Hello,

We supply network installers and want our own 24-port Cat6 unshielded patch panel for 19 inch racks. It joins fixed building cables to patch cords. We expect to sell 100,000 a year.

It takes one unit of an EIA-310 rack: 482.6 mm wide, M6 screws on 465.1 x 31.75 mm, 44.45 mm of height, and 450 mm between the posts. Nothing may reach more than 100 mm behind the front. The ports take standard RJ45 plugs (IEC 60603-7). The building wires are solid copper, 22 to 26 AWG, and our installers punch them down with the usual 110 tool, which strikes with about 130 N. They must be able to read the T568A and T568B colours where they work.

People trip over cords, so a latched plug has to stand a 60 N pull. Pushing one home takes up to 30 N. The building cables weigh about 2.5 kg, and none of that may hang on the terminations. Most ports are re-patched two or three times a year. Power over Ethernet puts up to 0.48 A through each conductor. Cabinets reach 60 °C, and all moulded plastics must be rated V-0.

Everything ships in one carton, 500 x 85 x 60 mm inside, and our courier's price band asks for a product under 0.8 kg. We need to buy it at 16 euros or less.

The factory is a metalwork and plastics firm. Assembly is by hand and is its dearest hour, and its deburring drum is too short for a part as long as a rack panel.

Regards,
Purchasing, network products

## Design

**What the rack, the tool and the cords ask**

The rack fixes the width, the screw slots and the 450 mm opening. Inside that go 24 ports and 192 wires. Four loads matter: 130 N forward from the punch-down tool, behind any port; 60 N of pull on a cord, for which I allow 75 N; 30 N of push; and 25 N of hanging cable. At 100,000 panels there are 2.4 million jacks a year, so moulds and progressive dies pay.

**Four modules of six ports**

Twenty-four separate jacks would need 24 small boards and 24 fastenings, all by hand. One board for all ports would be some 430 mm long, and one bad joint would put 192 paths at risk. I choose four identical six-port modules on a 108.5 mm pitch, with ports every 15.5 mm.

Each board, 102 x 36 x 1.6 mm FR4, stands parallel to the face, with jacks in front and wire terminals behind. A single row of 48 terminals at 3.81 mm would be 183 mm long, so there are two rows, 20 mm apart.

**A face stiff enough to punch against**

The tool's blow passes through terminal block, board and jack housings into the face. At mid-span the moment is 130 x 465 / 4 = 15,100 Nmm. A flat 1.2 mm face, cut away by the port windows, would see about 2,400 MPa. With flanges 17.3 mm deep along both long edges it sees about 84 MPa, where DC01's lower yield for design is 140 MPa, and bends 0.6 mm.

Sheet of 2 mm would add about 0.17 kg to the frame alone and break the 0.8 kg limit. So frame, bar and arms are all 1.2 mm DC01 steel, powder coated. The flanges also give the modules and the cable support something to snap into.

**Holding a plug both ways**

The jack housing is PC V0. Its mouth is 11.9 x 6.85 mm. The latch springs out behind a 2 mm front wall, and two stops stand 6.15 mm behind that wall. A plug measuring 5.89 mm between the same faces has 0.26 mm of play, all within one moulding. The stops offer 2 x 2.5 x 1.2 = 6 mm², so a 30 N push gives 5 MPa.

Shoulders above and below the nose carry a pull into the face. Mouth and rear are both open, so the mould needs no slides.

**Eight springs, 1.02 mm apart**

A housing that carried the springs itself would cover the tails of the lower wire terminals before these are soldered. So a separate PBT-GF30 insert carries the springs and is soldered first, the terminals follow, and the housing goes on last.

The springs are phosphor bronze, 0.5 mm thick, and 0.56 mm wide at the hairpin, which leaves 0.46 mm of air. The thinnest section, 0.44 x 0.5 mm, carries 0.48 A at 2.2 A/mm². Springs 2 and 3, 4 and 5, 6 and 7 cross behind the hairpins to turn back the crosstalk that the plug brings. Capacitor plates in the board are meant to do the rest, but aren't in the model yet.

Thick gold would suit ports in daily use. With two or three changes a year and a 16 euro limit, I take a flash of about 0.08 µm over nickel.

**A joint made by the tool**

Each wire is driven into a forked blade of tinned phosphor bronze. The fork's slot is 0.32 mm, less than the 0.40 mm of 26 AWG copper. Strips of 24 blades in PC V0 blocks serve half a module each.

**Shutting a module in without screws**

Screws would cost assembly time on every module. Instead an ABS V0 carrier pushes in from behind, and four square-backed barbs spring into slots in the flanges.

The parts between face and carrier vary in length, so the carrier's ribs stand 0.3 mm clear of the board. Two foam strips, squeezed from 2.5 to 1.8 mm, take up the slack: 2 x 90 x 3 mm at 40 kPa is about 20 N. A hard push closes the gap, and the ribs then carry it.

**Cable weight and a small carton**

The cables need tying points behind the terminals. A rigid U-shaped bar with the same tying points would reach about 85 mm behind the front. Fitted, it leaves no play in the 85 mm carton; packed loose, it finds no room beside the panel. Loose arms with screws would leave the installer work. I rivet an arm to each end of the bar. Folded, the bar measures about 478 x 53 x 44 mm, over the arms' lugs, and lies beside the panel. Opened, the arms push in between the flanges and snap over their ends.

Beside the tie windows the bar's flat strips would reach 400 MPa under 25 N. A bent lip brings this to about 90 MPa. Twenty-four T-shaped tabs take the ties.

A bought disc spring, DIN 2093 C 12.5, clamps each pivot with 150 N so that the arms stay where they are put. The cables pull about 52 N on each rivet, so the clamp does not open.

**Making the long parts and the small ones**

Frame, bar and arms come from progressive dies. Frame and bar are too long for the drum, so their edges are brushed. Springs and blades are stamped in strip and plated. The rivet is cold headed. The foam strips and the colour-code labels are die-cut. Only the disc springs are bought as catalogue parts.

**Order of assembly**

1. Press springs into inserts and blades into blocks.
2. Peg six inserts to each board and solder; add two blocks and solder; peg the housings on over the inserts.
3. Test each board for pin map and shorts.
4. Stick the foam in the carriers, lay the modules in the frame, snap the carriers on and add the labels.
5. Rivet the arms to the bar and pack it folded.

**Check against the brief**

- Rack: met. Coated height is 43.66 mm of 44.45, width behind the posts about 440 mm of 450 with the bar on, and the slots lie on 465.1 x 31.75 mm.
- Depth: met, about 89 mm of 100 with the bar fitted.
- Carton: met. Panel and folded bar side by side need about 483 x 78 x 53 mm of 500 x 85 x 60.
- Mass: met by estimate, 0.65 kg of 0.8.
- Cat6: not met on paper. The estimate for near-end crosstalk at 250 MHz is 42 to 43 dB on the worst pairs, where 46 is asked. The board's plates must be laid out, then trimmed on an analyser.
- Plug pull: to be tested. The latch bears on at most 3.3 mm², so 60 N gives 18 MPa or more in the PC.
- Plug push: the stops meet it, at 5 MPa where PC yields at about 60. The carriers' barbs are to be tested, also at 60 °C.
- Plug fit: not met on paper once tolerances count. A nose at the end of its play clears the insert by only 0.01 mm, less than the mouldings' tolerance, so the insert's wall must move back.
- Tool blow: not met on paper. The span between the ears meets it as a beam; the face's local bending at the windows has still to be worked out. A blow at the end port bends the flat ear: 123 N x 14.5 mm / 9.2 mm³ is about 190 MPa, over DC01's 140. The ear must be stiffened, or the frame made of steel with a higher guaranteed yield. The upper terminal row stands about 1 mm above the housings' edge, so the blow tends to tip the module. The lower foam strip holds it back; try this on samples.
- Wire range: to be tested. A terminal that has held 22 AWG takes only 24 AWG or thicker afterwards; the buyer must be asked whether that will do.
- Cable weight: the sums above meet it, and each upper lug carries about 23 N, or 38 MPa in bending. Whether the lugs still hold after the first fitting is to be tested.
- Current: not shown yet. The springs carry 2.2 A/mm² and the blades' tails 0.48 / (0.7 x 0.4) = 1.7 A/mm², but heating at the contacts in 60 °C is to be measured. The board's tracks are still to be drawn, sized and tested.
- V-0: not shown yet. The grades must be rated V-0 at the parts' thinnest sections, such as the carrier's 1 mm ribs and the 0.46 mm teeth between the insert's slots.
- 60 °C: to be tested on the carriers' barbs and the foam.
- Colour code: the label between the terminal rows has room for it; its print is still to be drawn and tried for legibility.
- Re-patching: to be tested, as the gold is thin.
- Price: not costed, which must be done before release. Flash gold, four equal modules and snap-in carriers serve it.

Three more weak spots stay open. The jack springs work within a few percent of yield with extreme plugs, and a six-position telephone plug overstrains the outer two; they need a harder temper or a longer arm. The arms take a set of about 0.15 mm at the lugs when first fitted, which leaves about 1.35 mm of their 1.5 mm grip, to be tried on samples. The bar lies behind the upper terminals, so it must come off before wires are punched again; I have yet to ask the buyer about this.

design.py (build123d, millimetres) builds the pieces and their assembly, and ends with product, the parts list, where each made piece names the folder of its shop programs. Its other words: bodies: what moves as one, the first standing still; joins: how the copies of a body hold; joints: a tree, each at 0 in the pose drawn; after: joints that move first; holds_by: the pair that keeps a setting, or hand, or load; loose: taken away before the rest moves; lifted: off the floor for this move; flexible: thin and springy; stops: copies that meet at the end of a range; order: each copy with the way it comes from, and how far; show: about six seconds of the product at work; stands: false if it is held, hung or bolted down; mounted: what a wall, door or bench holds; set: formed after fitting; beside: lies by the product; limbs: a latch, tab or flap that bends as part of its piece; yearly: how many are made in a year; spec: the ratings, loads, sizes and flows of such a product; turn: leaves its place by turning; tools: tool points with their payload.

FILE: design.py
from math import asin, atan, cos, degrees, hypot, radians, sin, tan

from build123d import *


SHEET, BEND_R, COAT = 1.2, 0.8, 0.08
DRAFT, PLAY = 0.5, 0.25

# Frame: EIA-310 rack 19, 1U
WIDTH, HEIGHT, EAR_R = 482.6, 43.5, 2.5            # 1U high once it is coated
RACK_X, RACK_Z, RACK_SLOT = 465.1, 31.75, (10.3, 7)
FLANGE_X, FLANGE_DEPTH = 219.6, 17.3
RAMP, RAMP_R = (2.2, 3.5), 4                     # the flanges' rear corners spread the arms
NOTCH_X, NOTCH_DEPTH = 218, 4.3                  # seats of the arms' lugs
EAR_X, RELIEF = 220.2, 2.6                       # the relief reaches past the bend
CATCH, CATCH_PITCH, CATCH_Y = (9, 4), 57, 8.2    # slots for the carriers' barbs
GROUPS, GROUP_PITCH, PORTS, PORT_PITCH = 4, 108.5, 6, 15.5

# Jack housing: IEC 60603-7 (RJ45); heights from the floor of its mouth
FLOOR = 15.4
MOUTH_W, MOUTH_H, LEAD_IN = 11.9, 6.85, 0.3
LATCH_STEP, LATCH_NOTCH = (6.25, 1.7), (4.05, 3.3)
JACK_W, NOSE_LOW, NOSE_HIGH = 15.3, -4.6, 12.3
JACK_LOW, JACK_HIGH, JACK_DEPTH, JACK_WALL = -6, 15.3, 15, 2
ROOM_LOW, ROOM_HIGH, RAIL, RAIL_GAP, TAIL_ROOM = -4.4, 14, 1.3, 8.8, 1.5
PLUG_STOP, PLUG_ROOM = 6.15, 8.5                 # from the latch shoulders to the plug's stops, and to the wall beyond its nose
STOP_H, STOP_TAPER = 1.2, 3                      # IEC 60603-7: two stops meet the recesses in the plug's lower corners, beside its latch
PEG_D, PEG_L, PEGS = 1.5, 1.4, [(0, 14.7), (-3.9, -5.3), (3.9, -5.3)]  # square pegs, whose corners crush in their holes

# Contact insert and jack springs. Plugs 5.89 to 6.15 high meet 1.0 to 1.8 N a spring, at 19 to 13 degrees and 650 MPa at most
INSERT_WALL, INSERT_PLAY, CHEEK, CHEEK_TOP = 2, 0.12, 1.4, 10.6
INSERT_PEGS = [(-5.2, 7), (5.2, 7), (0, 0.7)]    # on cheeks and sill; they hold it in place while it is soldered
COMB_T, COMB_SLOT, COMB_TOP = 0.9, 0.56, 6.6
PINS, PIN_PITCH = 8, 1.02
SPRING_T, SPRING_W, SPRING_R = 0.5, 0.44, 1.5
HAIRPIN_W, SPRING_NECK = 0.56, (1.4, 2)          # 0.46 of air between hairpins, 0.4 under a plug; it narrows before the plug's grooves
LEG_W = 1.4                                      # wide behind the crossing, so that a plug hardly twists it
SPRING_FRONT, SPRING_START, SPRING_ANGLE, SPRING_ARM = 2.5, 7.7, 20.5, 8
LOW_TAIL, HIGH_TAIL, TAIL_OUT, POINT = 11.7, 13.1, 1.2, 0.5
CROSSING = (4.6, 6.4)                            # springs 2 and 3, 4 and 5, 6 and 7 cross here, which reverses their crosstalk behind
TAIL_HOLE, BITE = (0.5, 0.54), 0.14

# Board, punch-down blocks (110 tool) and their blades (22 to 26 AWG)
BOARD_L, BOARD_H, BOARD_T, BOARD_R = 102, 36, 1.6, 1
SPRING_HOLE, BLADE_HOLE, PEG_HOLE = 0.9, 1, 1.3
ROW_PITCH, WIRE_PITCH = 20, 3.81
BLOCK_L, BLOCK_H, BLOCK_W, TOWER_W, TOWER_TIP = 95, 17.1, 5.2, 3.5, 1.4
WIRE_SLOT, WIRE_FLOOR, TOWER_THROAT, TOWER_H = 0.8, 10.5, 13.6, 15.3
SEAT_H, GRIP_H, POCKET = 1.5, 4.5, (3, 0.7)      # a blade's shoulders stand on the seat, so its soldered tail holds the block down
BLADE_T, BLADE_H, BLADE_W, BLADE_TIP, BLADE_TAIL = 0.4, 13.2, 2.9, 2.5, 0.7
BLADE_SLOT, BLADE_ROOT, BLADE_VEE = 0.32, 8.4, (1.6, 1.1)

# Carrier, foam strips and wiring label
CARRIER_L, CARRIER_BACK, RIM_Y = 107.7, 20.2, 17.5
PAD, PAD_Z, PAD_LEAD = (5, 3.7), 6.5, 1                 # pads on its ends back the arms of the cable bar
CARRIER_FRONT, WALL = 2.4, 1.4
RIB, RIB_H, RIB_PITCH = 1, 1.5, 17
RIB_GAP = 0.3                                           # lets the barbs snap home over a thick board
BARB_W, BARB_L, BARB_H, LAND = 8.6, 3.2, 1.05, 1.5      # the barb's back is square
FOAM, FOAM_R, FOAM_Z = (90, 3, 2.5), 1, 14.7            # two strips press the module against the face with about 20 N
LABEL, LABEL_R = (92, 10, 0.2), 1.5

BAR_Y = 81
PIVOT_X, PIVOT_Z = 207, 52.5
BAR_LOW, BAR_TOP, LIP_Y, LIP_GAP = 56.2, 83.5, -4.8, 0.5
LOBE_X, LOBE_ANGLE = 190.5, 35
BAR_END, LOBE_LOW = 217, 44.8                    # behind the arm's foot
WINDOW_L, WINDOW_LOW, WINDOW_HIGH = 103, 63.5, 77.3
TEES, TEE_PITCH, TEE_STEM, TEE_HEAD, TEE_LOW = 6, 17, 3.6, (9.6, 3.8), 67
HANG_HOLE, HANG_X, HANG_Y = 2, 205, -1.8
ARM_H, ARM_FRONT, ARM_W, ARM_WAIST, ARM_TOP_Y = 87.5, -12, 40.5, 46.5, 14.5
BELLY_Z, BELLY_R, LUG, LUG_GAP, RECESS = 34, 20, 2.4, 0.1, (24, 2.7)
ARM_LEAD = (1, 11)                               # both edges taper toward the lugs, and so find their way between the flanges
ARM_FOOT_X, ARM_FOOT_LOW, ARM_FOOT_HIGH = -7.5, 40.7, 62.5
ARM_RELIEF = (5, 2.5)                            # a round notch under the foot spreads the strain where the arm springs
NECK_X, HEAD_X, HEAD_Z = 7.5, 4.7, 76.5
BEAD_Y, BEAD_Z, BEAD_L, BEAD_W, BEAD_H = 14, 41.5, 45, 2.4, 0.8
RIVET_SET = (6, 0.9)
RIVET_HEAD, RIVET_SHOULDER, RIVET_TAIL, HOLE_PLAY = (9, 1.5), 6, 4, 0.4  # the coat takes up part of the play

# Disc spring DIN 2093 C 12.5, behind the bar on each rivet. Its 150 N hold an arm against about 7 N at the tip
DISC_OD, DISC_ID, DISC_T, DISC_CONE, DISC_TRAVEL = 12.5, 6.2, 0.35, 0.45, 0.3


def spaced(count, pitch):
    return [(i - (count - 1) / 2) * pitch for i in range(count)]


MID, BEND_OUT = HEIGHT / 2, SHEET + BEND_R
STOP_Y, INSERT_Y, BOARD_Y = JACK_WALL + PLUG_STOP, JACK_WALL + PLUG_ROOM, JACK_DEPTH + BOARD_T
GROUP_XS, PORT_XS, PIN_XS = spaced(GROUPS, GROUP_PITCH), spaced(PORTS, PORT_PITCH), spaced(PINS, PIN_PITCH)
JOG = {LOW_TAIL: -PIN_PITCH, HIGH_TAIL: PIN_PITCH}
TAILS = [(x + JOG[tail], tail) for x, tail in zip(PIN_XS, [LOW_TAIL, HIGH_TAIL] * (PINS // 2))]
ROW_ZS, PAIR_XS = spaced(2, ROW_PITCH), spaced(2 * PORTS, PORT_PITCH / 2)
WIRE_XS = [pair + wire for pair in PAIR_XS for wire in spaced(2, WIRE_PITCH)]
FRONT, BACK = (0, -1, 0), (0, 1, 0)


def at_depth(y):
    """The plane parallel to the panel's face, y behind it. Its normal points to the front."""
    return Plane.XZ.offset(-y)


def outline(corners):
    """A face from corners (x, y) or (x, y, radius)."""
    with BuildSketch() as face:
        with BuildLine():
            FilletPolyline([c[:2] for c in corners], radius=[(*c, 0)[2] for c in corners], close=True)
        make_face()
    return face.sketch


def symmetric(half):
    """Corners of the +x half, followed by their mirror image."""
    return half + [(-x, *rest) for x, *rest in reversed(half)]


def band(width, low, high):
    return outline(symmetric([(width / 2, low), (width / 2, high)]))


def bend_section(centre, start):
    """The section of a square bend in the sheet, anticlockwise from an angle."""
    with BuildSketch() as ring:
        with BuildLine():
            CenterArc(centre, BEND_R + SHEET / 2, start, 90)
        trace(line_width=SHEET)
    return ring.sketch


FLANGE_ROOT = MID - BEND_OUT
EAR = [(NOTCH_X, FLANGE_ROOT), (NOTCH_X, MID - RELIEF, 0.5), (EAR_X, MID - RELIEF, 0.5), (EAR_X, MID, 0.6), (WIDTH / 2, MID, EAR_R)]
FLANGE_END = [(NOTCH_X, BEND_OUT), (NOTCH_X, NOTCH_DEPTH), (FLANGE_X, NOTCH_DEPTH),
              (FLANGE_X, FLANGE_DEPTH - RAMP[1], RAMP_R), (FLANGE_X - RAMP[0], FLANGE_DEPTH, SHEET)]
PORT_WINDOW = (PORTS * PORT_PITCH + PLAY, NOSE_HIGH - NOSE_LOW + 2 * PLAY)
PORT_WINDOW_Z = FLOOR + (NOSE_LOW + NOSE_HIGH) / 2 - MID


def make_frame():
    with BuildPart() as frame:
        with BuildSketch(Plane.XY.offset(MID - SHEET)):
            add(outline(symmetric(FLANGE_END)))
            with Locations([(x, CATCH_Y) for x in GROUP_XS]), GridLocations(CATCH_PITCH, 0, 2, 1):
                RectangleRounded(*CATCH, 0.3, mode=Mode.SUBTRACT)
        extrude(amount=SHEET)
        with BuildSketch(Plane.YZ):
            add(bend_section((BEND_OUT, FLANGE_ROOT), 90))
        extrude(amount=NOTCH_X, both=True)
        mirror(about=Plane.XY)
        with BuildSketch(Plane.XZ):
            add(outline(symmetric([(x, -z, *r) for x, z, *r in EAR] + EAR[::-1])))
            with GridLocations(RACK_X, RACK_Z, 2, 2):
                SlotOverall(*RACK_SLOT, mode=Mode.SUBTRACT)
            with Locations([(x, PORT_WINDOW_Z) for x in GROUP_XS]):
                Rectangle(*PORT_WINDOW, mode=Mode.SUBTRACT)
        extrude(amount=SHEET, dir=BACK)
    return frame.part


ROOM_GROWTH = (INSERT_Y - JACK_WALL) * tan(radians(DRAFT))


def pegs(places):
    """Crush pegs that stand on a jack's rear face and enter the board."""
    with BuildPart() as pins:
        with BuildSketch(at_depth(JACK_DEPTH)):
            with Locations(places):
                RegularPolygon(PEG_D / 2, 4, rotation=45)
        extrude(amount=PEG_L, dir=BACK)
        chamfer(pins.edges().group_by(Axis.Y)[-1], 0.2)
    return pins.part


def stop_ribs():
    """Two ribs in the corners between a housing's lower rails and its walls. Their taper lets the mould's halves shut on each other."""
    top = STOP_H + PLUG_STOP * tan(radians(STOP_TAPER))
    with BuildPart() as ribs:
        with BuildSketch(at_depth(JACK_WALL)):
            add(band(MOUTH_W + JACK_WALL, -RAIL / 2, top))
            add(band(LATCH_STEP[0], -RAIL / 2, top), mode=Mode.SUBTRACT)
        extrude(amount=-PLUG_ROOM, taper=STOP_TAPER)
    return ribs.part


def make_jack_housing():
    """It holds a latched plug both ways, between the shoulders behind its front wall and the two stops on its lower rails."""
    with BuildPart() as housing:
        with BuildSketch(at_depth(JACK_DEPTH)):
            add(band(JACK_W, JACK_LOW, JACK_HIGH))
        extrude(amount=JACK_DEPTH, taper=DRAFT)
        with BuildSketch(Plane.XZ):  # shoulders above and below the nose bear behind the frame
            add(band(JACK_W, NOSE_HIGH, JACK_HIGH))
            add(band(JACK_W, JACK_LOW, NOSE_LOW))
        extrude(amount=SHEET, dir=BACK, mode=Mode.SUBTRACT)
        with BuildSketch(at_depth(JACK_WALL)):  # rooms for latch, plug and springs, parted by the plug's four rails
            add(band(MOUTH_W, ROOM_LOW, -RAIL))
            add(band(LATCH_STEP[0], -RAIL, 0))
            add(band(MOUTH_W, 0, MOUTH_H))
            add(band(RAIL_GAP, MOUTH_H, MOUTH_H + RAIL))
            add(band(MOUTH_W, MOUTH_H + RAIL, ROOM_HIGH))
        extrude(amount=JACK_WALL - JACK_DEPTH, taper=-DRAFT, mode=Mode.SUBTRACT)
        add(stop_ribs())
        with BuildSketch(at_depth(INSERT_Y)):  # the insert seats on the ends of the upper rails and of the stops
            add(band(MOUTH_W, 0, ROOM_HIGH))
            offset(amount=ROOM_GROWTH, kind=Kind.INTERSECTION)
        extrude(amount=INSERT_Y - JACK_DEPTH, taper=-DRAFT, mode=Mode.SUBTRACT)
        with BuildSketch(Plane.XZ):  # the latch springs out behind the front wall, beside its notch
            add(band(MOUTH_W, 0, MOUTH_H))
            for width, depth in (LATCH_STEP, LATCH_NOTCH):
                add(band(width, -depth, 0))
        extrude(amount=STOP_Y, dir=BACK, mode=Mode.SUBTRACT)  # the mouth runs on into the ribs, and ends at the stops
        chamfer(housing.faces().sort_by(Axis.Y)[0].inner_wires()[0].edges(), LEAD_IN)
        with BuildSketch(at_depth(JACK_DEPTH)):  # room for the tails of the lower blades
            add(band(JACK_W, ROOM_LOW, -RAIL))
        extrude(amount=TAIL_ROOM, mode=Mode.SUBTRACT)
        add(pegs(PEGS))
    return housing.part


SPRING_MID_R = SPRING_R + SPRING_T / 2
SPRING_BEND_Y = SPRING_FRONT + SPRING_MID_R
SPRING_BEND_Z = SPRING_START + SPRING_MID_R * cos(radians(SPRING_ANGLE))
SPRING_END = BOARD_Y + TAIL_OUT
SPRING_BARB = TAIL_HOLE[0] + BITE
SPRING_TAIL_EDGE = [(SPRING_W / 2 - 0.1, SPRING_END), (SPRING_W / 2, SPRING_END - POINT), (SPRING_W / 2, INSERT_Y + INSERT_WALL),
                    (SPRING_BARB / 2, INSERT_Y + 1.4), (SPRING_BARB / 2, INSERT_Y + 0.6), (SPRING_W / 2, INSERT_Y + 0.4), (SPRING_W / 2, INSERT_Y),
                    (LEG_W / 2, INSERT_Y), (LEG_W / 2, CROSSING[1])]
SPRING_LEG_EDGE = [(HAIRPIN_W / 2, CROSSING[0], 0.8), (HAIRPIN_W / 2, SPRING_BEND_Y)]
SPRING_ARM_EDGE = [(HAIRPIN_W / 2, 0), (HAIRPIN_W / 2, SPRING_NECK[0]), (SPRING_W / 2, SPRING_NECK[1]), (SPRING_W / 2, SPRING_ARM)]
COMB_FLOOR = SPRING_START - SPRING_ARM * sin(radians(SPRING_ANGLE)) - SPRING_T / 2 * cos(radians(SPRING_ANGLE))


def make_contact_insert():
    """Its wall stands just beyond the plug's nose, and its cheeks and sill on the board."""
    inside = MOUTH_W - 2 * CHEEK
    with BuildPart() as insert:
        with BuildSketch(at_depth(INSERT_Y + LEAD_IN)) as rim:
            add(band(MOUTH_W, 0, ROOM_HIGH))
            offset(amount=ROOM_GROWTH - INSERT_PLAY, kind=Kind.INTERSECTION)
        extrude(amount=INSERT_Y + LEAD_IN - JACK_DEPTH, taper=DRAFT)
        extrude(rim.sketch, amount=LEAD_IN, taper=45)  # leads the housing on
        with BuildSketch(at_depth(INSERT_Y + INSERT_WALL)):
            add(band(inside, CHEEK, CHEEK_TOP))
            add(band(JACK_W, CHEEK_TOP, JACK_HIGH))
        extrude(amount=-JACK_DEPTH, taper=-DRAFT, mode=Mode.SUBTRACT)
        with BuildSketch(at_depth(INSERT_Y + COMB_T)):
            add(band(inside, COMB_FLOOR, COMB_TOP))
        extrude(amount=COMB_T - INSERT_WALL, mode=Mode.SUBTRACT)
        with BuildSketch(at_depth(INSERT_Y)):
            with Locations([(x, 0) for x in PIN_XS]):
                add(band(COMB_SLOT, COMB_FLOOR, COMB_TOP))
            with Locations(TAILS):
                Rectangle(*TAIL_HOLE)
        extrude(amount=INSERT_WALL, dir=BACK, mode=Mode.SUBTRACT)
        add(pegs(INSERT_PEGS))
    return insert.part


def spring_edge(tail, side):
    """One edge of a spring's flat upper leg, from its point to the hairpin. side: 1 right, -1 left."""
    return [(JOG[tail] + side * x, y) for x, y in SPRING_TAIL_EDGE] + [(side * x, *rest) for x, *rest in SPRING_LEG_EDGE]


def jack_spring(tail):
    """A leg runs forward from the insert, steps aside and turns down in a hairpin; its arm slopes back onto the comb's floor.
    The leg's width is the shoulder that seats it on the insert, and the tail passes through into the board."""
    with BuildPart() as spring:
        with BuildSketch(Plane.YZ):
            with BuildLine():
                upper = CenterArc((SPRING_BEND_Y, tail - SPRING_MID_R), SPRING_MID_R, 90, 90)
                lower = CenterArc((SPRING_BEND_Y, SPRING_BEND_Z), SPRING_MID_R, 180, 90 - SPRING_ANGLE)
                Line(upper @ 1, lower @ 0)
            trace(line_width=SPRING_T)
        extrude(amount=HAIRPIN_W / 2, both=True)
        slope = Plane(Pos(0, (lower @ 1).X, (lower @ 1).Y) * Rot(-SPRING_ANGLE, 0, 0))
        for plane, corners in [(Plane.XY.offset(tail), spring_edge(tail, 1) + spring_edge(tail, -1)[::-1]), (slope, symmetric(SPRING_ARM_EDGE))]:
            with BuildSketch(plane):
                add(outline(corners))
            extrude(amount=SPRING_T / 2, both=True)
    return spring.part


def make_low_spring():
    return jack_spring(LOW_TAIL)


def make_high_spring():
    return jack_spring(HIGH_TAIL)


def make_board():
    with BuildPart() as board:
        with BuildSketch():
            RectangleRounded(BOARD_L, BOARD_H, BOARD_R)
            with Locations([(x, FLOOR - MID) for x in PORT_XS]):
                with Locations(TAILS):
                    Circle(SPRING_HOLE / 2, mode=Mode.SUBTRACT)
                with Locations(PEGS + INSERT_PEGS):
                    Circle(PEG_HOLE / 2, mode=Mode.SUBTRACT)
            with Locations([(x, z) for x in WIRE_XS for z in ROW_ZS]):
                Circle(BLADE_HOLE / 2, mode=Mode.SUBTRACT)
        extrude(amount=BOARD_T)
    return board.part


def make_block():
    """A row of twelve pairs, two behind each port. A pointed tower splits each pair."""
    lean, slot = tan(radians(DRAFT)), WIRE_SLOT / 2
    notch = [(slot + 0.6, TOWER_H), (slot + 0.05, TOWER_THROAT), (slot, WIRE_FLOOR), (-slot, WIRE_FLOOR), (-slot - 0.05, TOWER_THROAT)]
    pair = symmetric([(WIRE_PITCH / 2 + x, y) for x, y in notch] + [(0.3, BLOCK_H)])
    towers = [(middle + x, y) for middle in PAIR_XS[::-1] if middle > 0 for x, y in pair]
    with BuildPart() as block:
        with BuildSketch():
            add(outline(symmetric([(BLOCK_L / 2, 0), (BLOCK_L / 2 - TOWER_H * lean, TOWER_H), *towers])))
        extrude(amount=BLOCK_W / 2, both=True)
        with BuildSketch(Plane.ZY):  # the tool trims the wire on the ledge beside the towers
            add(outline(symmetric([(BLOCK_W / 2, 0), (BLOCK_W / 2 - WIRE_FLOOR * lean, WIRE_FLOOR), (TOWER_W / 2, WIRE_FLOOR),
                                   (TOWER_W / 2 - (TOWER_H - WIRE_FLOOR) * lean, TOWER_H), (TOWER_TIP / 2, BLOCK_H)])))
        extrude(amount=BLOCK_L, both=True, mode=Mode.INTERSECT)
        for size, depth, length, taper in [((BLADE_TAIL + PLAY, BLADE_T), SEAT_H, SEAT_H, 0),  # the tail passes through the seat
                                           ((POCKET[0], BLADE_T), GRIP_H, GRIP_H - SEAT_H, 0),  # grips the blade's barbs
                                           (POCKET, GRIP_H, -BLOCK_H, -DRAFT)]:  # its legs spread here
            with BuildSketch(at_depth(depth)):
                with Locations([(x, 0) for x in WIRE_XS]):
                    Rectangle(*size)
            extrude(amount=length, taper=taper, mode=Mode.SUBTRACT)
    return block.part


BLADE_BARB, BLADE_END = POCKET[0] + BITE, -BOARD_T - TAIL_OUT
BLADE_EDGE = [(BLADE_TAIL / 2 - 0.15, BLADE_END), (BLADE_TAIL / 2, BLADE_END + POINT), (BLADE_TAIL / 2, SEAT_H),  # tail
              (BLADE_W / 2, SEAT_H, 0.2), (BLADE_W / 2, SEAT_H + 0.6), (BLADE_BARB / 2, SEAT_H + 1.4),  # shoulder and barb
              (BLADE_BARB / 2, SEAT_H + 2.2), (BLADE_W / 2, SEAT_H + 2.4), (BLADE_W / 2, BLADE_ROOT), (BLADE_TIP / 2, BLADE_H, 0.2)]  # leg
BLADE_FORK = [(BLADE_VEE[0] / 2, BLADE_H), (BLADE_SLOT / 2, BLADE_H - BLADE_VEE[1]), (BLADE_SLOT / 2, BLADE_ROOT, 0.15)]


def make_blade():
    """Its short legs bear 20 N at the V, which cuts the insulation, and bite the seated copper with 18 N (26 AWG) to 44 N (22 AWG).
    A terminal that has held 22 AWG takes 24 AWG or thicker after it."""
    with BuildPart() as blade:
        with BuildSketch():
            add(outline(symmetric(BLADE_EDGE + BLADE_FORK)))
        extrude(amount=BLADE_T / 2, both=True)
    return blade.part


PLATE_Y, CARRIER_Z = BOARD_Y + RIB_GAP + RIB_H, MID - SHEET - PLAY
CARRIER_X, PAD_X, PAD_Y = CARRIER_L / 2, NOTCH_X - GROUP_XS[-1], CARRIER_BACK - PAD[1]
NICHE = (2 * (CARRIER_X + PAD_X + PLAY - GROUP_PITCH), PAD[0] + 2 * PLAY)
NICHES = [(CARRIER_X, -PAD_Z), (-CARRIER_X, PAD_Z)]

def make_carrier():
    """A cover over the board. Four barbs on its long walls hold it in the flanges, and a land behind each centres it."""
    barb_back = CATCH_Y + CATCH[1] / 2 - 2 * COAT
    barb = [(barb_back + y, CARRIER_Z + z) for y, z in [(-BARB_L, 0), (LAND, 0), (LAND, PLAY), (0, PLAY), (0, BARB_H), (-0.5, BARB_H)]]
    pad = [(CARRIER_X - WALL, PAD_Y), (PAD_X, PAD_Y), (PAD_X, CARRIER_BACK - PAD_LEAD), (PAD_X - PAD_LEAD, CARRIER_BACK), (CARRIER_X - WALL, CARRIER_BACK)]
    with BuildPart() as carrier:
        with BuildSketch(at_depth(CARRIER_BACK)):
            Rectangle(CARRIER_L, 2 * HEIGHT)
        extrude(amount=CARRIER_BACK - CARRIER_FRONT, taper=DRAFT)
        with BuildSketch(Plane.ZY):  # the rim stands behind the flanges, flush with them
            add(band(2 * CARRIER_Z, CARRIER_FRONT, RIM_Y))
            add(band(HEIGHT, RIM_Y, CARRIER_BACK))
        extrude(amount=CARRIER_L, both=True, mode=Mode.INTERSECT)
        with BuildSketch(at_depth(PLATE_Y)):
            RectangleRounded(CARRIER_L - 2 * WALL - 0.2, 2 * (CARRIER_Z - WALL), WALL / 2)
            with Locations(NICHES):  # the end walls step round the niches
                Rectangle(NICHE[0] + 2 * WALL + 0.2, NICHE[1] + 2 * WALL, mode=Mode.SUBTRACT)
        extrude(amount=PLATE_Y, taper=-DRAFT, mode=Mode.SUBTRACT)
        with BuildSketch(at_depth(PLATE_Y)):  # ribs take a hard push on a plug from the board, close to the walls
            with GridLocations(0, RIB_PITCH, 1, 3):
                Rectangle(CARRIER_L - WALL, RIB)
        extrude(amount=RIB_H, taper=DRAFT)
        with BuildSketch(at_depth(PLATE_Y)):
            with Locations([(0, z) for z in ROW_ZS]):
                Rectangle(BLOCK_L + 2 * PLAY, BLOCK_W + 2 * PLAY)
        extrude(amount=CARRIER_BACK - PLATE_Y, dir=BACK, mode=Mode.SUBTRACT)
        with BuildSketch(*[Plane.YZ.offset(x) for x in spaced(2, CATCH_PITCH)]):
            add(outline(barb))
            mirror(about=Plane.XZ)
        extrude(amount=BARB_W / 2, both=True)
        with BuildSketch(Plane.XY.offset(PAD_Z), Plane.XY.rotated((0, 180, 0)).offset(PAD_Z)):
            add(outline(pad))
        extrude(amount=PAD[0] / 2, both=True)
        with BuildSketch(at_depth(CARRIER_BACK)):  # niches for the neighbours' pads
            with Locations(NICHES):
                Rectangle(*NICHE)
        extrude(amount=CARRIER_BACK, taper=-DRAFT, mode=Mode.SUBTRACT)
    return carrier.part


def make_foam_strip():
    """Drawn unloaded. It sticks in the carrier, and the board squeezes it by 28%."""
    with BuildPart() as strip:
        with BuildSketch(Plane.XZ):
            RectangleRounded(*FOAM[:2], FOAM_R)
        extrude(amount=FOAM[2])
    return strip.part


def make_label():
    with BuildPart() as label:
        with BuildSketch(Plane.XZ):
            RectangleRounded(*LABEL[:2], LABEL_R)
        extrude(amount=LABEL[2], dir=BACK)
    return label.part


STOP_X = PIVOT_X + HEAD_X
BAR_HOLE, ARM_HOLE = RIVET_SHOULDER + HOLE_PLAY, RIVET_TAIL + HOLE_PLAY
LIP_ROOT = (SHEET - BEND_R, BAR_TOP - BEND_OUT)
BAR_EDGE = [(LOBE_X, BAR_LOW, 30), (LOBE_X + (BAR_LOW - LOBE_LOW) / tan(radians(LOBE_ANGLE)), LOBE_LOW, 6), (BAR_END, LOBE_LOW, 7),
            (BAR_END, LIP_ROOT[1] - SHEET / 2, 0.6), (STOP_X, LIP_ROOT[1] - SHEET / 2), (STOP_X, LIP_ROOT[1])]
LIP_EDGE = [(STOP_X, LIP_ROOT[0]), (STOP_X, -LIP_GAP), (NOTCH_X, -LIP_GAP, 0.6), (NOTCH_X, LIP_Y, 1)]
TEE = symmetric([(TEE_STEM / 2, WINDOW_HIGH, 0.6), (TEE_STEM / 2, TEE_LOW + TEE_HEAD[1], 0.6),
                 (TEE_HEAD[0] / 2, TEE_LOW + TEE_HEAD[1], 1), (TEE_HEAD[0] / 2, TEE_LOW, 1)])
TIE_WINDOW = [*symmetric([(-WINDOW_L / 2, WINDOW_HIGH, 1), (-WINDOW_L / 2, WINDOW_LOW, 1)]),
              *[(tee + x, z, r) for tee in spaced(TEES, -TEE_PITCH) for x, z, r in TEE]]


def make_cable_bar():
    with BuildPart() as bar:
        with BuildSketch(at_depth(SHEET)):
            add(outline(symmetric(BAR_EDGE)))
            with Locations([(x, 0) for x in GROUP_XS]):
                add(outline(TIE_WINDOW), mode=Mode.SUBTRACT)
            with Locations((-PIVOT_X, PIVOT_Z), (PIVOT_X, PIVOT_Z)):
                Circle(BAR_HOLE / 2, mode=Mode.SUBTRACT)
        extrude(amount=SHEET, dir=BACK)
        with BuildSketch(Plane.YZ):
            add(bend_section(LIP_ROOT, 0))
        extrude(amount=STOP_X, both=True)
        with BuildSketch(Plane.XY.offset(BAR_TOP - SHEET)):  # the notches at the lip's ends stop the arms square
            add(outline(symmetric(LIP_EDGE)))
            with Locations((HANG_X, HANG_Y)):
                Circle(HANG_HOLE / 2, mode=Mode.SUBTRACT)
        extrude(amount=SHEET)
    return bar.part


ARM_X = NOTCH_X + LUG_GAP + SHEET - PIVOT_X
ARM_REAR, ARM_MID = ARM_FRONT + ARM_W, ARM_FRONT + ARM_W / 2
ARM_TIP = [(ARM_MID + y, *rest) for y, *rest in
           symmetric([(ARM_W / 2, ARM_LEAD[1]), (ARM_W / 2 - ARM_LEAD[0], LUG, 0.5), (MID, LUG, 0.5), (MID, 0, 0.5),
                      (RECESS[0] / 2, 0, 0.6), (RECESS[0] / 2, RECESS[1], 0.6)])]
ARM_BACK = [(BEND_OUT, ARM_H), (ARM_TOP_Y, ARM_H, 4), (ARM_REAR, ARM_WAIST, 10)]
ARM_BELLY = [(ARM_FRONT, BELLY_Z, BELLY_R), (ARM_RELIEF[0], ARM_FOOT_LOW - ARM_RELIEF[1], SHEET),
             (ARM_RELIEF[0], ARM_FOOT_LOW, SHEET), (BEND_OUT, ARM_FOOT_LOW)]
ARM_FOOT = [(ARM_X - BEND_OUT, ARM_FOOT_LOW), (ARM_FOOT_X, ARM_FOOT_LOW, 5), (ARM_FOOT_X, ARM_FOOT_HIGH, 1), (NECK_X, ARM_FOOT_HIGH, 1),
            (NECK_X, HEAD_Z, 1), (HEAD_X, HEAD_Z, 1), (HEAD_X, ARM_H, 1), (ARM_X - BEND_OUT, ARM_H)]


def make_right_arm():
    """It fits between the frame's flanges. Stopped square, it springs over their ends with about 35 N, and its two lugs snap into the notches."""
    with BuildPart() as arm:
        with BuildSketch(Plane.YZ.offset(ARM_X - SHEET)):
            add(outline(ARM_BACK + ARM_TIP + ARM_BELLY))
        extrude(amount=SHEET)
        for x, mode in [(ARM_X, Mode.ADD), (ARM_X - SHEET, Mode.SUBTRACT)]:  # the pressed rib
            with BuildSketch(Plane.YZ.offset(x)):
                with Locations((BEAD_Y, BEAD_Z)):
                    SlotOverall(BEAD_L + 2 * BEAD_H, BEAD_W + 2 * BEAD_H, rotation=90)
            extrude(amount=BEAD_H, taper=45, mode=mode)
        with BuildSketch(Plane.XY.offset(ARM_FOOT_LOW)):
            add(bend_section((ARM_X - BEND_OUT, BEND_OUT), 270))
        extrude(amount=ARM_H - ARM_FOOT_LOW)
        with BuildSketch(Plane.XZ):
            add(outline(ARM_FOOT))
            with Locations((0, PIVOT_Z)):
                Circle(ARM_HOLE / 2, mode=Mode.SUBTRACT)
        extrude(amount=SHEET, dir=BACK)
    return arm.part


def make_left_arm():
    return mirror(make_right_arm(), Plane.YZ)


RIVET_GRIP = 2 * SHEET + 2 * COAT + DISC_T + DISC_CONE - DISC_TRAVEL
RIVET_END = RIVET_GRIP + RIVET_HEAD[1]
RIVET_STEM = [(RIVET_SHOULDER / 2, SHEET), (RIVET_SHOULDER / 2, RIVET_GRIP), (RIVET_HEAD[0] / 2, RIVET_GRIP),
              (RIVET_HEAD[0] / 2, RIVET_END, 0.4), (0, RIVET_END)]


def make_rivet():
    """The arm's pivot. Its tail is set tight in the arm's foot, against the shoulder.
    The shoulder turns in the bar, and its length sets the disc spring under the head."""
    tail = [(0, -RIVET_SET[1]), (RIVET_SET[0] / 2, -RIVET_SET[1], 0.4), (RIVET_SET[0] / 2, 0), (ARM_HOLE / 2, 0), (ARM_HOLE / 2, SHEET)]
    with BuildPart() as rivet:
        with BuildSketch():
            add(outline(tail + RIVET_STEM))
        revolve(axis=Axis.Y)
    return rivet.part


def make_disc_spring():
    """Drawn unloaded."""
    with BuildPart() as disc:
        with BuildSketch():
            Polygon((DISC_OD / 2, 0), (DISC_OD / 2, DISC_T), (DISC_ID / 2, DISC_CONE + DISC_T), (DISC_ID / 2, DISC_CONE), align=None)
            fillet(vertices(), 0.04)
        revolve(axis=Axis.Y)
    return disc.part


if __name__ == "__main__":
    housing, insert, low_spring, high_spring = make_jack_housing(), make_contact_insert(), make_low_spring(), make_high_spring()
    board, block, blade, carrier, label, rivet = make_board(), make_block(), make_blade(), make_carrier(), make_label(), make_rivet()
    jacks = [Pos(group + x, 0, FLOOR) for group in GROUP_XS for x in PORT_XS]
    rows = [Pos(group, BOARD_Y, MID + z) for group in GROUP_XS for z in ROW_ZS]
    assembly = Compound(children=[
        Pos(0, 0, MID) * make_frame(),  # Frame-1
        *[jack * housing for jack in jacks],  # Jack housing
        *[jack * insert for jack in jacks],  # Contact insert
        *[jack * Pos(x, 0, 0) * low_spring for jack in jacks for x in PIN_XS[0::2]],  # Low contact spring
        *[jack * Pos(x, 0, 0) * high_spring for jack in jacks for x in PIN_XS[1::2]],  # High contact spring
        *[Pos(x, BOARD_Y, MID) * Rot(90, 0, 0) * board for x in GROUP_XS],  # Circuit board
        *[row * block for row in rows],  # Punch-down block
        *[row * Pos(x, 0, 0) * blade for row in rows for x in WIRE_XS],  # IDC contact
        *[Pos(x, 0, MID) * carrier for x in GROUP_XS],  # Carrier
        *[Pos(x, PLATE_Y, MID + z) * make_foam_strip() for x in GROUP_XS for z in (-FOAM_Z, FOAM_Z)],  # Foam strip
        *[Pos(x, CARRIER_BACK, MID) * label for x in GROUP_XS],  # Wiring label
        Pos(0, BAR_Y, 0) * make_cable_bar(),  # Cable bar-1
        Pos(-PIVOT_X, BAR_Y, 0) * make_left_arm(),  # Left arm-1
        Pos(PIVOT_X, BAR_Y, 0) * make_right_arm(),  # Right arm-1
        *[Pos(x, BAR_Y, PIVOT_Z) * rivet for x in (-PIVOT_X, PIVOT_X)],  # Rivet
        *[Pos(x, BAR_Y + 2 * SHEET, PIVOT_Z) * make_disc_spring() for x in (-PIVOT_X, PIVOT_X)],  # Disc spring
    ])


def copies(name, each, number=0):
    """The copies of a piece in one jack, block or module that has `each` of them."""
    return [f"{name}-{number * each + i + 1}" for i in range(each)]


SPRINGS = [copies("Low contact spring", PINS // 2, n) + copies("High contact spring", PINS // 2, n) for n in range(GROUPS * PORTS)]
BLADES = [copies("IDC contact", len(WIRE_XS), n) for n in range(2 * GROUPS)]
SIDES = [("left", "Left arm-1", "Rivet-1", -1), ("right", "Right arm-1", "Rivet-2", 1)]
# Square, an arm's head meets the notch in the lip; folded, its tip lies against the bar's edge.
TIP = (ARM_X - SHEET, PIVOT_Z - RECESS[1])
FOLDED = 90 + degrees(atan(TIP[0] / TIP[1]) + asin((BAR_LOW - PIVOT_Z) / hypot(*TIP)))
# To be fitted, the bar tips back and goes forward; its arms spring over the flanges' ends and snap in as their tips meet the face.
# The first fitting leaves them a set of 0.15 at the lugs. Pushed sideways, the trailing arm bears on a carrier's pad, and the bar holds about 60 N.
HEEL_Y = BAR_Y + ARM_MID + MID
REACH = HEEL_Y - SHEET
FLEX_Z = ARM_FOOT_LOW - SHEET
SPRUNG = degrees(atan((FLANGE_X - NOTCH_X) / (FLEX_Z - LUG)))
SPREAD = {"spring left": SPRUNG, "spring right": SPRUNG}

product = {
    "name": "24-port Cat6 patch panel",
    "yearly": 100000,
    "pieces": {
        "Frame": {"folder": "frame", "material": "steel DC01", "finish": "black paint"},
        "Jack housing": {"folder": "jack_housing", "material": "PC V0", "finish": "black plastic"},
        "Contact insert": {"folder": "contact_insert", "material": "PBT-GF30 V0", "finish": "black plastic"},
        "Low contact spring": {"folder": "low_spring", "material": "phosphor bronze", "finish": "gold", "flexible": True},
        "High contact spring": {"folder": "high_spring", "material": "phosphor bronze", "finish": "gold", "flexible": True},
        "Circuit board": {"folder": "board", "material": "FR4", "finish": "green plastic"},
        "Punch-down block": {"folder": "block", "material": "PC V0", "finish": "#e8e2d0 plastic"},
        "IDC contact": {"folder": "blade", "material": "phosphor bronze", "finish": "tin"},
        "Carrier": {"folder": "carrier", "material": "ABS V0", "finish": "black plastic"},
        "Foam strip": {"folder": "foam_strip", "material": "foam", "finish": "black foam"},
        "Wiring label": {"folder": "label", "material": "PET", "finish": "white plastic"},
        "Cable bar": {"folder": "cable_bar", "material": "steel DC01", "finish": "black paint"},
        "Left arm": {"folder": "left_arm", "material": "steel DC01", "finish": "black paint"},
        "Right arm": {"folder": "right_arm", "material": "steel DC01", "finish": "black paint"},
        "Rivet": {"folder": "rivet", "material": "cold-heading steel C10C", "finish": "nickel", "set": True},
        "Disc spring": {"bought": "disc spring DIN 2093 C, 12.5 x 6.2 x 0.35, 151 N", "material": "spring steel 51CrV4",
                        "finish": "phosphated, dark grey", "grams": 0.25, "flexible": True},
    },
    "bodies": {"panel": ["Frame-1"], "bar": ["Cable bar-1", *copies("Disc spring", 2)], **{f"{side} arm": [arm, rivet] for side, arm, rivet, _ in SIDES}},
    "joins": [
        *[[spring, f"Contact insert-{n + 1}", "press"] for n, jack in enumerate(SPRINGS) for spring in jack],
        *[[spring, f"Circuit board-{n // PORTS + 1}", "solder"] for n, jack in enumerate(SPRINGS) for spring in jack],
        *[[blade, f"Punch-down block-{n + 1}", "press"] for n, row in enumerate(BLADES) for blade in row],
        *[[blade, f"Circuit board-{n // 2 + 1}", "solder"] for n, row in enumerate(BLADES) for blade in row],
        *[[housing, f"Circuit board-{n + 1}", "press"] for n in range(GROUPS) for housing in copies("Jack housing", PORTS, n)],
        *[[insert, f"Circuit board-{n + 1}", "press"] for n in range(GROUPS) for insert in copies("Contact insert", PORTS, n)],
        *[[strip, f"Carrier-{n + 1}", "glue"] for n in range(GROUPS) for strip in copies("Foam strip", 2, n)],
        *[[carrier, "Frame-1", "snap"] for carrier in copies("Carrier", GROUPS)],
        *[[f"Wiring label-{n + 1}", f"Carrier-{n + 1}", "glue"] for n in range(GROUPS)],
        *[[rivet, arm, "stake"] for _, arm, rivet, _ in SIDES],
    ],
    "joints": [
        {"name": "fit", "type": "turn-slide", "on": "panel", "moves": "bar", "at": [0, HEEL_Y, 0], "axis": FRONT, "about": [-1, 0, 0],
         "range": {"slide": [0, REACH], "turn": [0, 90]}, "loose": True, "after": {"fit.turn": 90, **SPREAD}},
        *[{"name": f"fold {side}", "type": "hinge", "on": "bar", "moves": f"{side} arm", "at": [s * PIVOT_X, BAR_Y, PIVOT_Z], "axis": [0, s, 0],
           "range": [0, FOLDED], "holds_by": [disc, rivet], "lifted": True, "after": {"fit.slide": 0, "fit.turn": 0}}
          for (side, _, rivet, s), disc in zip(SIDES, copies("Disc spring", 2))],
    ],
    "limbs": [{"name": f"spring {side}", "of": arm, "box": [[-2 * ARM_X, -HEIGHT, -1], [2 * ARM_X, HEIGHT, FLEX_Z]],
               "at": [s * (PIVOT_X + ARM_X - SHEET / 2), BAR_Y, FLEX_Z], "axis": [0, -s, 0], "range": [0, SPRUNG]} for side, arm, _, s in SIDES],
    "stops": [{"joint": f"fold {side}", "at": at, "between": [part, "Cable bar-1"]}
              for side, arm, _, _ in SIDES for at, part in [(0, arm), (FOLDED, f"spring {side}")]],
    "beside": ["Cable bar-1", "Left arm-1", "Right arm-1", *copies("Rivet", 2)],
    "order": [
        *[{"group": f"insert {n + 1}", "steps": [
            {"put": [f"Contact insert-{n + 1}"]},
            *[{"put": row, "from": FRONT, "travel": 12} for row in (jack[:PINS // 2], jack[PINS // 2:])]]} for n, jack in enumerate(SPRINGS)],
        *[{"group": f"block {n + 1}", "steps": [
            {"put": [f"Punch-down block-{n + 1}"]},
            {"put": row, "from": BACK, "travel": 22}]} for n, row in enumerate(BLADES)],
        *[{"group": f"module {n + 1}", "steps": [  # each row of tails is soldered selectively while it lies open, so no solder reaches the empty holes
            {"put": [f"Circuit board-{n + 1}"]},
            {"put": [f"@insert {n * PORTS + i + 1}" for i in range(PORTS)], "from": FRONT, "travel": 20},
            {"put": [f"@block {2 * n + 1}", f"@block {2 * n + 2}"], "from": BACK, "travel": 20},
            *[{"put": [housing], "from": FRONT, "travel": 18} for housing in copies("Jack housing", PORTS, n)]]} for n in range(GROUPS)],
        *[{"group": f"carrier {n + 1}", "steps": [
            {"put": [f"Carrier-{n + 1}"]},
            {"put": copies("Foam strip", 2, n), "from": FRONT, "travel": 20}]} for n in range(GROUPS)],
        {"group": "bar", "steps": [
            {"put": ["Cable bar-1"]},
            *[{"put": [arm], "from": [s, 0, 0], "travel": 25} for _, arm, _, s in SIDES],
            {"put": copies("Disc spring", 2), "from": BACK, "travel": 30},
            {"put": copies("Rivet", 2), "from": BACK, "travel": 30}]},
        {"put": ["Frame-1"]},
        {"put": [f"@module {n + 1}" for n in range(GROUPS)], "from": BACK, "travel": 25},
        *[{"put": [f"@carrier {n + 1}"], "from": BACK, "travel": 35} for n in range(GROUPS)],
        {"put": copies("Wiring label", GROUPS), "from": BACK, "travel": 16},
        {"put": ["@bar"], "from": BACK, "travel": 20},
    ],
    "show": [
        {"move": {"fold left": 90, "fold right": 90}, "seconds": 1.2},
        {"move": {"fold left": 0, "fold right": 0}, "seconds": 1.2},
        {"move": {"fit.turn": 90}, "seconds": 1.2},
        {"move": SPREAD, "seconds": 0.3},
        {"move": {"fit.slide": REACH}, "seconds": 1.5},
        {"move": dict.fromkeys(SPREAD, 0), "seconds": 0.6},
    ],
    "stands": False, "mounted": ["Frame-1"],
    "spec": {
        "mates": [["Frame-1", "rack 19 1U"], ["Jack housing-1", "RJ45 jack"]],
        "swap": {"pull": FRONT, "grip": "Frame-1", "tools": True},  # four rack screws; the cables must be punched down again
        "amps": {"Low contact spring-1": 0.48, "High contact spring-1": 0.48, "IDC contact-1": 0.48},  # Power over Ethernet, a conductor
        "size": [WIDTH, None, None], "grams": 650,
        "loads": [{"on": "Jack housing-12", "newtons": 75, "way": FRONT},      # pull on a latched plug
                  {"on": "Jack housing-12", "newtons": 30, "way": BACK},       # a plug pushed home
                  {"on": "Punch-down block-4", "newtons": 130, "way": FRONT}],  # the punch-down tool
    },
}
